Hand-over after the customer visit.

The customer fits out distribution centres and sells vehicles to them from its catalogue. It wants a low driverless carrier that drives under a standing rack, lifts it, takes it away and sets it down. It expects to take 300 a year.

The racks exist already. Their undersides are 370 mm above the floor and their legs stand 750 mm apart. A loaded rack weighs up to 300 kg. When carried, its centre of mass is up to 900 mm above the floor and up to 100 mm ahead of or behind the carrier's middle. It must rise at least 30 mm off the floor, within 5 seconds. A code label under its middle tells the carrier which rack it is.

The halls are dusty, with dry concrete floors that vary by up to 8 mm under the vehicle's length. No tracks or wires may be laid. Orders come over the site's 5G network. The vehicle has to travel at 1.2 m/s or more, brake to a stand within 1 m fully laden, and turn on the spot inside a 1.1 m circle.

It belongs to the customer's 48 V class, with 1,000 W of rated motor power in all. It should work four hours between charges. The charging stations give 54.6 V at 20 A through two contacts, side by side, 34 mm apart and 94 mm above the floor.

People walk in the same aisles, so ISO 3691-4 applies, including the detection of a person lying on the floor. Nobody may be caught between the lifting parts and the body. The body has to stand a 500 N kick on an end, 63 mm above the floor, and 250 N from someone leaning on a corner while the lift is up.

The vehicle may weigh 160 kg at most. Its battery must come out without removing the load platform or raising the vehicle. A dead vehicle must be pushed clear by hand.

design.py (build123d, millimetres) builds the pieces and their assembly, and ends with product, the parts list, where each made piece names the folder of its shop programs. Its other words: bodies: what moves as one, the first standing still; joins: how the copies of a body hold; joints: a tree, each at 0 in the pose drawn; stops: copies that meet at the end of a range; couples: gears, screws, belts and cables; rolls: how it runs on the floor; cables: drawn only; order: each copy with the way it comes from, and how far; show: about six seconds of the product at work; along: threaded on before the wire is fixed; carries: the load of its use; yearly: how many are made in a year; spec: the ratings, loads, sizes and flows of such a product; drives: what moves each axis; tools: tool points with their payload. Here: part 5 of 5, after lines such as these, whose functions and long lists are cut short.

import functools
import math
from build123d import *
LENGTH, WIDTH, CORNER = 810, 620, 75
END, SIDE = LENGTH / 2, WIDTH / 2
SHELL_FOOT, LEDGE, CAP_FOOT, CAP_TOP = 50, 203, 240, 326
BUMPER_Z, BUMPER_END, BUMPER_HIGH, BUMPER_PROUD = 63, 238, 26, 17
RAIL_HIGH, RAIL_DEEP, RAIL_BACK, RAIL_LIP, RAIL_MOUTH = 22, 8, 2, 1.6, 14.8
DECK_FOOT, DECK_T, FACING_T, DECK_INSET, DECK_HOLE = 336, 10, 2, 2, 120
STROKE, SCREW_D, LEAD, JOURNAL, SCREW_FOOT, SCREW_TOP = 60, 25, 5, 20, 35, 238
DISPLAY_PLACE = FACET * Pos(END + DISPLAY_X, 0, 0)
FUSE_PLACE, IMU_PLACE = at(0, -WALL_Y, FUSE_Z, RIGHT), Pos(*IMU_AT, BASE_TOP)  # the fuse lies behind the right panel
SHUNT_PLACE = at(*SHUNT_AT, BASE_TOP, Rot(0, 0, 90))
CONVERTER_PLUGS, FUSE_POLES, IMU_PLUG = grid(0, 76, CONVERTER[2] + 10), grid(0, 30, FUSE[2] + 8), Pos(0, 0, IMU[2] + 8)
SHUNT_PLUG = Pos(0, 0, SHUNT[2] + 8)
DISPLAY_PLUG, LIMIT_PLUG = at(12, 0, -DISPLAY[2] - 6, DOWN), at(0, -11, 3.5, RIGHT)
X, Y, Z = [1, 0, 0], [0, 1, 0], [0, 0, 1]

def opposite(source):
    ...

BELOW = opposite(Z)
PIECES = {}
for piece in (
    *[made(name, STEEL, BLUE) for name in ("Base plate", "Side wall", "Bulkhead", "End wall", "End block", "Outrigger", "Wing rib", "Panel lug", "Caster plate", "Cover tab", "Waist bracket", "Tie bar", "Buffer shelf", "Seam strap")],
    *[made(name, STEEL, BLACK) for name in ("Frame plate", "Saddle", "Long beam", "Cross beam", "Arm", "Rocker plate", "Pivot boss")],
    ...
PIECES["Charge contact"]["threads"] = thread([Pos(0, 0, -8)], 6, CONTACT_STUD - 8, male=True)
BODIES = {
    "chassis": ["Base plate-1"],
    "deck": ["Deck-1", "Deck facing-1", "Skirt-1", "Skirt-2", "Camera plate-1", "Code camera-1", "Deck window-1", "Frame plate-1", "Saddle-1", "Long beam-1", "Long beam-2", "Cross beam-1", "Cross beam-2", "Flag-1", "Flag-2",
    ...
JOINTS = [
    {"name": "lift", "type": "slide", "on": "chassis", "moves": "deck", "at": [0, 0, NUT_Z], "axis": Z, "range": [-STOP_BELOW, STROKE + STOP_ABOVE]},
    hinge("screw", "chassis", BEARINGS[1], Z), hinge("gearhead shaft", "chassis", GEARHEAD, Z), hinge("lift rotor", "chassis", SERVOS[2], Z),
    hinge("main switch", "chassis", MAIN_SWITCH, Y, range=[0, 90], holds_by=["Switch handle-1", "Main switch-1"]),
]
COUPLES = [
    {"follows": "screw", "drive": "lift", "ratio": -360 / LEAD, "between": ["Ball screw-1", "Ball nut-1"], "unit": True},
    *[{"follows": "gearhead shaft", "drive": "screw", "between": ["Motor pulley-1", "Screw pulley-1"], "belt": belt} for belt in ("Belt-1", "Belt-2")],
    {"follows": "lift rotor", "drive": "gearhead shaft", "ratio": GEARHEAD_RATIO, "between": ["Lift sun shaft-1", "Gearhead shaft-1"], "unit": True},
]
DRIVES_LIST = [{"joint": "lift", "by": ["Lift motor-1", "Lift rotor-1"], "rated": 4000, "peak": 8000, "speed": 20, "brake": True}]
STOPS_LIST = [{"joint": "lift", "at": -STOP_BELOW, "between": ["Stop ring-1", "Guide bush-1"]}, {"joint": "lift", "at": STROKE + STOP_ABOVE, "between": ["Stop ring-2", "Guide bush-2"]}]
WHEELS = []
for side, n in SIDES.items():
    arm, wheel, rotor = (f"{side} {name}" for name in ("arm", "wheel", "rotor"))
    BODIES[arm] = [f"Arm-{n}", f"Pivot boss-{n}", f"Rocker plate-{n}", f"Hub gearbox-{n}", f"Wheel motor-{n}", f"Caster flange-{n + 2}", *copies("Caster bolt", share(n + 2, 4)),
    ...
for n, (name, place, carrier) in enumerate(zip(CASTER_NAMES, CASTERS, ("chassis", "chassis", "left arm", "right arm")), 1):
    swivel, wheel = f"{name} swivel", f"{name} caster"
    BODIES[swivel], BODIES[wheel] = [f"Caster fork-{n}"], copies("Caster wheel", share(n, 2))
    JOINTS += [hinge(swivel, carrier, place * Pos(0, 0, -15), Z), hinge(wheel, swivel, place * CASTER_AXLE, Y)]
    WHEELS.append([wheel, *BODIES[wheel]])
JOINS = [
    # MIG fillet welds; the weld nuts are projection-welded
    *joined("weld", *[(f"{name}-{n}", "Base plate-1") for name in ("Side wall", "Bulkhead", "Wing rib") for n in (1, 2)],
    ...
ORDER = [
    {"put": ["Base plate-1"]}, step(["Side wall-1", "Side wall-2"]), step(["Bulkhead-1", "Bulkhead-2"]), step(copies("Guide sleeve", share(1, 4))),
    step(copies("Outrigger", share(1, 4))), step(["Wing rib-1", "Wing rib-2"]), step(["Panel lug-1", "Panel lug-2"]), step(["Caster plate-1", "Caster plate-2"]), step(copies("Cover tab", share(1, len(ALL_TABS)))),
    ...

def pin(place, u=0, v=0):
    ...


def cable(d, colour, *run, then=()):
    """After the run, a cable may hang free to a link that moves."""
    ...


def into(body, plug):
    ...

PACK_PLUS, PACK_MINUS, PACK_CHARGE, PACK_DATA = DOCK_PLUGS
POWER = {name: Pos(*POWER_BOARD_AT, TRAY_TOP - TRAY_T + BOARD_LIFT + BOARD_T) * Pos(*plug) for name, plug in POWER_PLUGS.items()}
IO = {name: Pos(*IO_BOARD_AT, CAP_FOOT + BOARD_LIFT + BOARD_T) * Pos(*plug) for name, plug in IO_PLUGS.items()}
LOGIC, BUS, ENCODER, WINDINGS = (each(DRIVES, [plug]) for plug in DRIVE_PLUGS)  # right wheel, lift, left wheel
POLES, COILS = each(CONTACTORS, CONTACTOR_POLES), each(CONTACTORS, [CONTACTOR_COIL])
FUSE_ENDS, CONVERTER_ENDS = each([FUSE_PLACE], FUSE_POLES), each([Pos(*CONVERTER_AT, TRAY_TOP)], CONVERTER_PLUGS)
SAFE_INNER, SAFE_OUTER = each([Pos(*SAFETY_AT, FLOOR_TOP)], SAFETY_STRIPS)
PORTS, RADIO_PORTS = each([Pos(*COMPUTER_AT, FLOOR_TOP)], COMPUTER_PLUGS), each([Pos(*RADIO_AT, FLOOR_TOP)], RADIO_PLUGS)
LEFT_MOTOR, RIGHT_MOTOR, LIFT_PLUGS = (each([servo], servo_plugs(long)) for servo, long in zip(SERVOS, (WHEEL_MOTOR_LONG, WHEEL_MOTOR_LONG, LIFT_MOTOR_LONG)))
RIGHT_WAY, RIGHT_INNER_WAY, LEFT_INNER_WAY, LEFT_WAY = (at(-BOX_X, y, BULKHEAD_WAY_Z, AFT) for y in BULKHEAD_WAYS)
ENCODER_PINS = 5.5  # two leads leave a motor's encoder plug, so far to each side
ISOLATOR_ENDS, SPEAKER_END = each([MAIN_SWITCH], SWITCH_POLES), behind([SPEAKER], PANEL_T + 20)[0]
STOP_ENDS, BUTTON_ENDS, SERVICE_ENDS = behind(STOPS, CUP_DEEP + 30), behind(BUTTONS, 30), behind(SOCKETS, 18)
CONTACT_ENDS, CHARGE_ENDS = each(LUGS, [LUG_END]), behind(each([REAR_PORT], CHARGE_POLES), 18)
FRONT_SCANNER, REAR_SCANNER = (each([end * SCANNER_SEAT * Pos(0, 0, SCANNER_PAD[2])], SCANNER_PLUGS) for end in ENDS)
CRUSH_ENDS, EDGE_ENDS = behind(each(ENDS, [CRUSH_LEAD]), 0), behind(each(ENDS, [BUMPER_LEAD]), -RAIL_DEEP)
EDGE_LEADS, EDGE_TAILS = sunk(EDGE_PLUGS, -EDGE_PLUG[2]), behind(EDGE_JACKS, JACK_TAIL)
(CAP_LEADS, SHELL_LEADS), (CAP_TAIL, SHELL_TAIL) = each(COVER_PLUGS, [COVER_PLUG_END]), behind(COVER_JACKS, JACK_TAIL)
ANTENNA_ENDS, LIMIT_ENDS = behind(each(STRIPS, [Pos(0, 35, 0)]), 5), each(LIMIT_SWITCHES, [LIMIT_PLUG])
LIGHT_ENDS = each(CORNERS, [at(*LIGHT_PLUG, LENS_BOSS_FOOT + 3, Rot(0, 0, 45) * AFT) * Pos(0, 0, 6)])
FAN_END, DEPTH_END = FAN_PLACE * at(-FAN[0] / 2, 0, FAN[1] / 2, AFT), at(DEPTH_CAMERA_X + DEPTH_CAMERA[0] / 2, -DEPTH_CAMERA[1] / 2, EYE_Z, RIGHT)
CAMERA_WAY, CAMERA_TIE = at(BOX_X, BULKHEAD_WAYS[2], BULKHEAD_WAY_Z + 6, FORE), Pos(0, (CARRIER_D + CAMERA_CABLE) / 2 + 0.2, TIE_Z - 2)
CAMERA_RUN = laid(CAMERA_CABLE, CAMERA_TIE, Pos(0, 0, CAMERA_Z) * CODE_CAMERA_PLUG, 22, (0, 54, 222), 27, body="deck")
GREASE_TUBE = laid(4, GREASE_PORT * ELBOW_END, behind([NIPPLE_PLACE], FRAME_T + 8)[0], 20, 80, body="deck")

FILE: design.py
# Supply rails
#   48 V, 40 A fuse, 6 mm2: the pack, through its dock, main fuse and isolator to the power board. Its contactor loop feeds the drives (fused 20, 10 and 20 A); 7.5 A goes to the converter.
#     Braking (320 J, 430 W laden) charges the pack; when the pack refuses it or the contactors are open, the shunt regulator (fused 20 A) burns it at 56 V.
#   24 V, 8 A: the converter, to the IO board, which fuses it for computer (3 A), drives' logic and brakes (3 A), safety circuit (2 A) and the rest (2 A).
#   5 V, 3 A: the computer's USB ports, for radio and cameras.   3.3 V, 1 A: the IO board's regulator.
#   Charging, 54.6 V, 20 A: contacts or sockets to the pack's two charge inputs; each is fused, and stays open until its charger is confirmed.
# Drivers and inputs
#   Right wheel, lift, left wheel: one servo drive each. The orange cable carries the windings (1.5 mm2; 11 A, 33 A for a second) and the brake, the green one the encoder.
#   Three stop buttons, two sensing edges, two crush strips, two scanners: safety controller, on two channels. It reads speed and direction from each motor's second encoder,
#     and sizes the scanners' fields by the wheels'. With the deck up, by its count on the lift's encoder, it allows 1.2 m/s, and a ramp of 0.8 m/s2; after switching on it takes the deck as up until it has counted 55 mm down. On a trip the drives ramp down under its watch; at standstill, or at once if the ramp fails, it drops safe torque off and
#     the brakes close. The stop buttons then open both contactors too.
#   The wheels and the lift each have their own safe torque off. While a crush strip is pressed the wheels' stays dropped, and the lift keeps its torque under safe direction:
#     it raises the deck, and the lift's is dropped too if it moves 1 mm down. The stop buttons cut both; once they are reset, the same rule frees the strip.
#   The hand pendant has a 24 V cell of its own: while its button is held it opens the wheel brakes, so that a dead vehicle can be pushed.
#   Lights, fan, speaker, push buttons, the lift's two end switches: IO board.   Each scanner sends its scans to the computer by Ethernet.
#   CAN: one line from the computer through the IO board to the drives; a slow bus from the IO board to pack, inertial unit, display and safety controller.
CABLES = [
    # 48 V
    cable(6, "red", PACK_PLUS, FUSE_ENDS[1], 62, (100, -132, 196), (40, -139, 196), (40, -247, 196), 23),  # pack to main fuse
    cable(6, "red", FUSE_ENDS[0], ISOLATOR_ENDS[1], 24, (55, -248, 185), 24),  # main fuse to isolator
    cable(6, "red", ISOLATOR_ENDS[0], pin(POWER["inlet"], -3.6), 20, (72, -197, 179), (40, -197, 178), (27, -179, 190), (-80, -179, 193), (-80, -110, 197), (-155, -110, 201), (-183, -117, 203), (-183, -117, 97), 29),  # isolator to power board
    cable(6, "black", PACK_MINUS, pin(POWER["inlet"], 3.6), 32, (120, -54, 190), (120, -97, 187), (-153, -104, 196), (-176, -120, 195), (-177, -121, 94), 30),  # return
    cable(6, "red", pin(POWER["contactors"], 0, -3.6), POLES[0], 17, (-276, -62, 99), (-281, -27, 122), 34),  # to the first contactor
    cable(6, "red", POLES[1], POLES[3], 22, 23),  # on to the second
    cable(6, "red", POLES[2], pin(POWER["contactors"], 0, 3.6), 23, (-265, 40, 128), (-265, 1, 123), (-259, -24, 115), 55),  # back to the board
    cable(3, "red", pin(POLES[1], 4), POWER["precharge"], 81, (-272, 24, 104), (-258, -18, 97), (-213, -60, 82), 15),  # precharge
    cable(7, "black", POWER["drive 3"], BUS[0], 63, (-206, -43, 204), 13),  # right wheel's drive
    cable(7, "black", POWER["drive 2"], BUS[1], 48, (-216, -28, 138), (-210, -1, 171), 35),  # lift's drive
    cable(7, "black", POWER["drive 1"], BUS[2], 126, (-226, 54, 179), 28),  # left wheel's drive
    cable(6, "black", POWER["shunt"], SHUNT_PLACE * SHUNT_PLUG, 56, (-199, -72, 148), (-170, -97, 202), (-108, -90, 203), (-69, -83, 171), 17),  # braking shunt
    cable(5, "black", POWER["converter"], CONVERTER_ENDS[0], 52, 19),  # converter
    cable(5, "red", CONTACT_ENDS[0], pin(PACK_CHARGE, -7, -5), 34, (341, -36, 115), (328, 67, 133), (318, 145, 211), (303, 165, 203), (248, 164, 190), (163, 141, 172), (147, 122, 193), (167, 43, 188), 7),  # charging contacts
    cable(5, "black", CONTACT_ENDS[1], pin(PACK_CHARGE, -7, 5), 18, (369, 78, 110), (307, 99, 132), (361, 155, 170), (230, 179, 187), (191, 159, 183), (182, 153, 208), 22),
    cable(5, "red", CHARGE_ENDS[0], pin(PACK_CHARGE, 7, -5), 35, (-336, 97, 90), (-308, 92, 116), (-282, 114, 202), (-184, 120, 175), (-162, 101, 196), (167, 101, 196), 33),  # hand charging sockets; their leads pass over the tray
    cable(5, "black", CHARGE_ENDS[1], pin(PACK_CHARGE, 7, 5), 79, (-372, 87, 136), (-319, 109, 119), (-297, 79, 225), (-196, 127, 227), (-180, 112, 197), (-89, 100, 202), (-39, 90, 214), (-8, 74, 218), (151, 58, 207), 23),
    # Motors with their brakes, and encoders
    cable(8, "orange", WINDINGS[0], pin(RIGHT_WAY, 5, 4), 57, (-192, -106, 203), 21, then=into("right arm", RIGHT_MOTOR[0])),
    cable(5, "green", ENCODER[0], pin(RIGHT_WAY, -6, 4), 15, (-179, -9, 176), (-163, -33, 209), 19, then=into("right arm", pin(RIGHT_MOTOR[1], ENCODER_PINS))),
    cable(8, "orange", WINDINGS[1], LIFT_PLUGS[0], 17, (-149, -3, 208), (-154, -49, 187), 45),
    cable(5, "green", ENCODER[1], pin(LIFT_PLUGS[1], ENCODER_PINS), 9, (-189, 39, 183), (-161, 39, 221), (-148, -85, 189), (-122, -50, 229), 27),
    cable(8, "orange", WINDINGS[2], pin(LEFT_WAY, -5, 4), 27, 26, then=into("left arm", LEFT_MOTOR[0])),
    cable(5, "green", ENCODER[2], pin(LEFT_WAY, 6, 4), 13, (-185, 98, 191), 31, then=into("left arm", pin(LEFT_MOTOR[1], ENCODER_PINS))),

    # 24 V with CAN
    cable(5, "black", CONVERTER_ENDS[1], IO["supply"], 75, (-169, -20, 165), (-169, -86, 171), (-169, -86, 281), 29),  # converter to IO board
    cable(4, "purple", IO["drives"], pin(LOGIC[0], 0, -6), 12, (-173, -87, 279), (-175, -85, 169), (-179, 0, 206), (-232, -17, 182), 11),  # drives' logic and brakes, looped from one to the next
    cable(4, "purple", pin(LOGIC[0], 0, 6), pin(LOGIC[1], 0, -6), 15, 16),
    cable(4, "purple", pin(LOGIC[1], 0, 6), pin(LOGIC[2], 0, -6), 15, 16),
    cable(4, "purple", IO["computer"], PORTS[0], 25, (-176, -90, 277), (-176, -90, 201), (-148, -100, 203), (176, -96, 204), 36),
    cable(4, "purple", IO["safety"], pin(SAFE_INNER, -40), 30, (-180, -15, 279), 17),
    cable(4, "purple", IO["battery"], PACK_DATA, 12, (-164, -43, 287), (-190, 76, 274), (-170, 92, 245), (-167, 99, 213), (-36, 100, 211), (62, 95, 210), (162, 94, 203), 10),
    cable(4, "purple", IO["inertial"], IMU_PLACE * IMU_PLUG, 34, (-209, -23, 302), (-201, 5, 278), (-156, 0, 238), (-167, 21, 231), (-158, 50, 199), (-108, 56, 189), (-60, 77, 194), (90, 77, 194), (102, 50, 120), 40),
    cable(4, "purple", IO["display"], DISPLAY_PLACE * DISPLAY_PLUG, 30, (-302, -30, 282), 13),
    # Stop circuit
    cable(4, "yellow", STOP_ENDS[0], pin(SAFE_OUTER, -36), 13, (-339, 133, 278), 36),  # stop buttons
    cable(4, "yellow", STOP_ENDS[1], pin(CAP_LEADS, 3, 3), 40, (345, 150, 300), (345, -128, 302), (260, -128, 272), 20),
    cable(4, "yellow", STOP_ENDS[2], pin(CAP_LEADS, -3, 3), 30, (262, -200, 280), (262, -140, 272), 30),
    cable(6, "yellow", CAP_TAIL, pin(SAFE_INNER, 30, 5), 40, (179, -91, 189), (161, -15, 198), (167, 52, 204), (123, 59, 201), (85, 75, 203), (-72, 76, 205), (-129, 53, 203), (-153, 59, 216), (-161, 94, 239), 13),  # the front cap's buttons and strip, on from its socket
    cable(3, "yellow", EDGE_ENDS[0], EDGE_LEADS[0], 28, (280, 290, 130), (180, 280, 168), 30),  # sensing edges, to their plugs and on from their sockets
    cable(3, "yellow", EDGE_TAILS[0], pin(SAFE_INNER, 40, 5), 40, (166, 98, 213), (-162, 103, 216), 26),
    cable(3, "yellow", EDGE_ENDS[1], EDGE_LEADS[1], 28, (-280, -290, 180), (-180, -280, 180), 30),
    cable(3, "yellow", EDGE_TAILS[1], pin(SAFE_INNER, -20, -5), 17, (-198, -156, 202), (-157, -97, 230), (-164, -78, 267), (-140, 8, 257), (-158, 26, 249), 9),
    cable(3, "yellow", CRUSH_ENDS[0], pin(CAP_LEADS, -3, -3), 50, (150, -225, 258), (270, -200, 258), (270, -135, 262), 30),  # crush strips
    cable(3, "yellow", CRUSH_ENDS[1], pin(SAFE_OUTER, -26), 60, (-200, 200, 262), (-320, 140, 255), 20),
    cable(5, "yellow", FRONT_SCANNER[0], pin(SAFE_INNER, 20, 5), 60, (352, 150, 190), (228, 186, 192), (186, 146, 192), (155, 105, 203), (-86, 88, 203), (-130, 92, 204), (-168, 91, 204), 24),  # scanners
    cable(5, "yellow", REAR_SCANNER[0], pin(SAFE_INNER, -10, 5), 64, (-297, -55, 157), (-281, -12, 178), (-258, -4, 198), (-207, 7, 198), (-149, -1, 257), 17),
    cable(5, "green", pin(SAFE_INNER, -30, -5), pin(RIGHT_INNER_WAY, -6, 5), 26, (-176, -1, 242), (-150, -16, 183), (-183, -62, 196), 6, then=into("right arm", pin(RIGHT_MOTOR[1], -ENCODER_PINS))),  # safe speed and direction
    cable(5, "green", pin(SAFE_INNER, 40, -5), pin(LEFT_INNER_WAY, 6, 5), 19, (-156, 90, 224), (-174, 65, 212), 7, then=into("left arm", pin(LEFT_MOTOR[1], -ENCODER_PINS))),
    cable(5, "green", pin(SAFE_INNER, -30, 5), pin(LIFT_PLUGS[1], -ENCODER_PINS), 15, (-149, 6, 283), (-176, -22, 206), (-129, -59, 204), (-99, -118, 304), 16),
    cable(4, "yellow", pin(LOGIC[2], 0, 6), pin(SAFE_INNER, 10, -5), 79, (-175, 96, 233), 18),  # safe torque off of the wheels, from the left drive on to the right
    cable(4, "yellow", pin(LOGIC[2], -5), pin(LOGIC[0], -5), 35, 35),
    cable(4, "yellow", pin(LOGIC[1], 5), pin(SAFE_INNER, 30, -5), 53, (-192, 87, 220), (-176, 101, 231), 17),  # and of the lift
    cable(3, "yellow", COILS[0], pin(SAFE_INNER, -10, -5), 13, (-165, 23, 117), (-168, 6, 257), 24),  # contactors' coils and mirror contacts
    cable(3, "yellow", COILS[1], pin(SAFE_INNER, 20, -5), 53, (-172, 73, 160), (-172, 90, 193), (-174, 96, 237), 12),
    cable(4, "yellow", SERVICE_ENDS[2], pin(SHELL_LEADS, 0, 4), 30, (-228, -222, 200), 30),  # socket for the hand pendant, by way of the rear shell's plug
    cable(4, "yellow", pin(SHELL_TAIL, -3, 3), pin(SAFE_INNER, -20, 5), 41, (-188, -87, 225), (-177, -14, 217), (-176, -3, 249), (-177, 32, 261), 14),
    cable(3, "black", pin(SHELL_TAIL, -3, -3), pin(LOGIC[0], 5), 25, (-236, -61, 210), 28),  # its brake release, passed on in the drives' loop
    # Data and antennas
    cable(4, "blue", FRONT_SCANNER[1], PORTS[5], 24, (347, 151, 134), (228, 170, 186), (200, 145, 194), (176, 109, 217), (156, 90, 252), (165, 8, 259), 36),  # scanners' data
    cable(4, "blue", REAR_SCANNER[1], PORTS[3], 26, (-335, -83, 173), (-192, -29, 237), (-163, -47, 227), (-124, -55, 205), (-62, -68, 197), (103, -69, 201), (160, -49, 209), (173, -2, 226), (152, -1, 258), (164, -50, 263), 9),
    cable(4, "blue", SERVICE_ENDS[1], pin(SHELL_LEADS, 3.5, -2), 30, (-240, -245, 170), (-245, -216, 202), 30),  # service Ethernet
    cable(4, "blue", pin(SHELL_TAIL, 3, -3), PORTS[1], 15, (-159, -99, 217), (172, -92, 207), (158, -86, 250), 26),
    cable(4, "black", DEPTH_END, PORTS[7], 16, (360, -61, 259), 32),  # depth camera
    cable(4, "black", PORTS[4], CAMERA_WAY, 43, (167, 18, 230), 31, then=CAMERA_RUN),  # code camera
    cable(4, "black", RADIO_PORTS[0], PORTS[6], 16, 17),  # radio
    cable(3, "black", ANTENNA_ENDS[0], RADIO_PORTS[2], 30, (-105, 262, 195), (-105, 230, 205), (-165, 228, 205), (-165, 200, 205), (25, 204, 200), (45, 170, 186), (88, 130, 201), (124, 116, 210), (160, 101, 215), 50),  # with slack to draw a panel off and unplug it
    cable(3, "black", ANTENNA_ENDS[1], RADIO_PORTS[1], 15, (-30, -277, 191), (-28, -240, 204), (-123, -245, 202), (-123, -209, 201), (-44, -211, 194), (-28, -166, 184), (165, -98, 214), (172, -91, 253), 38),
    # Small inputs and outputs
    cable(4, "grey", IO["light 1"], pin(CAP_TAIL, 0, 5), 17, (-195, -6, 260), (-178, -7, 251), (-154, -6, 217), (-165, -63, 215), (-112, -51, 213), (-55, -61, 211), (107, -63, 216), (172, -34, 202), (140, -134, 223), 19),  # the front lights, by way of the cap's plug
    cable(4, "grey", pin(CAP_LEADS, 3, -3), LIGHT_ENDS[0], 61, (323, -112, 299), (331, 211, 289), 40),
    cable(4, "grey", IO["light 2"], LIGHT_ENDS[1], 25, (-281, -11, 282), (-309, 211, 282), 45),
    cable(4, "grey", IO["light 3"], LIGHT_ENDS[2], 27, (-274, -109, 274), (-274, -193, 274), (-310, -204, 295), 42),
    cable(4, "grey", IO["light 4"], pin(CAP_TAIL, 0, -5), 6, (-218, -94, 284), (-174, -94, 243), (-180, -99, 197), (129, -95, 199), 31),
    cable(4, "grey", CAP_LEADS, LIGHT_ENDS[3], 55, (287, -203, 290), 36),
    cable(3, "grey", IO["button 1"], BUTTON_ENDS[0], 23, (-287, -107, 273), 83),
    cable(3, "grey", IO["button 2"], BUTTON_ENDS[1], 45, (-362, -80, 297), 12),
    cable(3, "grey", IO["limit 1"], LIMIT_ENDS[0], 24, (-195, -64, 275), (-193, -64, 249), (-160, -86, 249), (-157, -101, 207), (131, -101, 206), (131, -92, 168), (132, -92, 133), 12),
    cable(3, "grey", IO["limit 2"], LIMIT_ENDS[1], 10, (-181, -27, 298), (-174, -5, 253), (-142, 13, 190), (-171, 64, 208), (-68, 58, 213), (113, 75, 191), (122, 31, 184), 20),
    cable(3, "grey", IO["fan"], FAN_END, 42, (-249, 12, 250), (-202, 14, 268), (-176, -6, 252), (-179, 12, 225), (-206, 97, 211), (-199, 112, 206), (-230, 231, 157), 16),
    cable(3, "grey", IO["speaker"], SPEAKER_END, 25, (-194, -105, 276), (-172, -104, 240), (-171, -113, 209), (-77, -113, 201), (-77, -179, 198), (29, -179, 200), (33, -202, 174), (144, -204, 169), 76),
    cable(3, "grey", IO["service"], pin(SHELL_TAIL, 3, 3), 33, (-225, -135, 279), (-167, -94, 272), (-170, -100, 215), 25),
    cable(3, "grey", SERVICE_ENDS[0], pin(SHELL_LEADS, -3.5, -2), 15, (-255, -270, 130), (-260, -220, 195), 30),
    # Grease, from the nipple in the deck's hole to the ball nut
    {"d": 4, "finish": "white plastic", "through": GREASE_TUBE},
]

PAYLOAD = 300

product = {
    "name": "Under-ride lifting AGV",
    "yearly": 300,
    "pieces": PIECES,
    "bodies": BODIES,
    "joins": JOINS,
    "joints": JOINTS,
    "stops": STOPS_LIST,
    "couples": COUPLES,
    "drives": DRIVES_LIST,
    "tools": [{"on": "Deck facing-1", "at": [0, 0, DECK_FOOT + DECK_T + FACING_T], "payload_kg": PAYLOAD}],
    "rolls": {"along": X, "wheels": WHEELS},
    "carries": [{"on": ["Deck facing-1"], "newtons": PAYLOAD * 9.81}],
    "cables": CABLES,
    "order": ORDER,
    "show": [{"move": {"roll": 500}, "seconds": 1.5}, {"move": {"lift": STROKE}, "seconds": 1.5}, {"move": {"roll": 0}, "seconds": 1.5}, {"move": {"lift": 0}, "seconds": 1.5}],
    "spec": {"grams": 130000, "size": [LENGTH + 2 * BUMPER_PROUD, WIDTH + 2 * BUMPER_PROUD, DECK_FOOT + DECK_T + FACING_T], "volts": 48, "watts": 1000,
             # A kick on a bumper, and someone leaning on a cap's corner while the deck is up
             "loads": [{"on": "Bumper rail-1", "newtons": 500, "way": opposite(X), "at": [END + RAIL_BACK, 0, BUMPER_Z]},
                       {"on": "Front cap-1", "newtons": 250, "way": BELOW, "at": [END - CORNER / 2, SIDE - CORNER, CAP_TOP]}]},
}
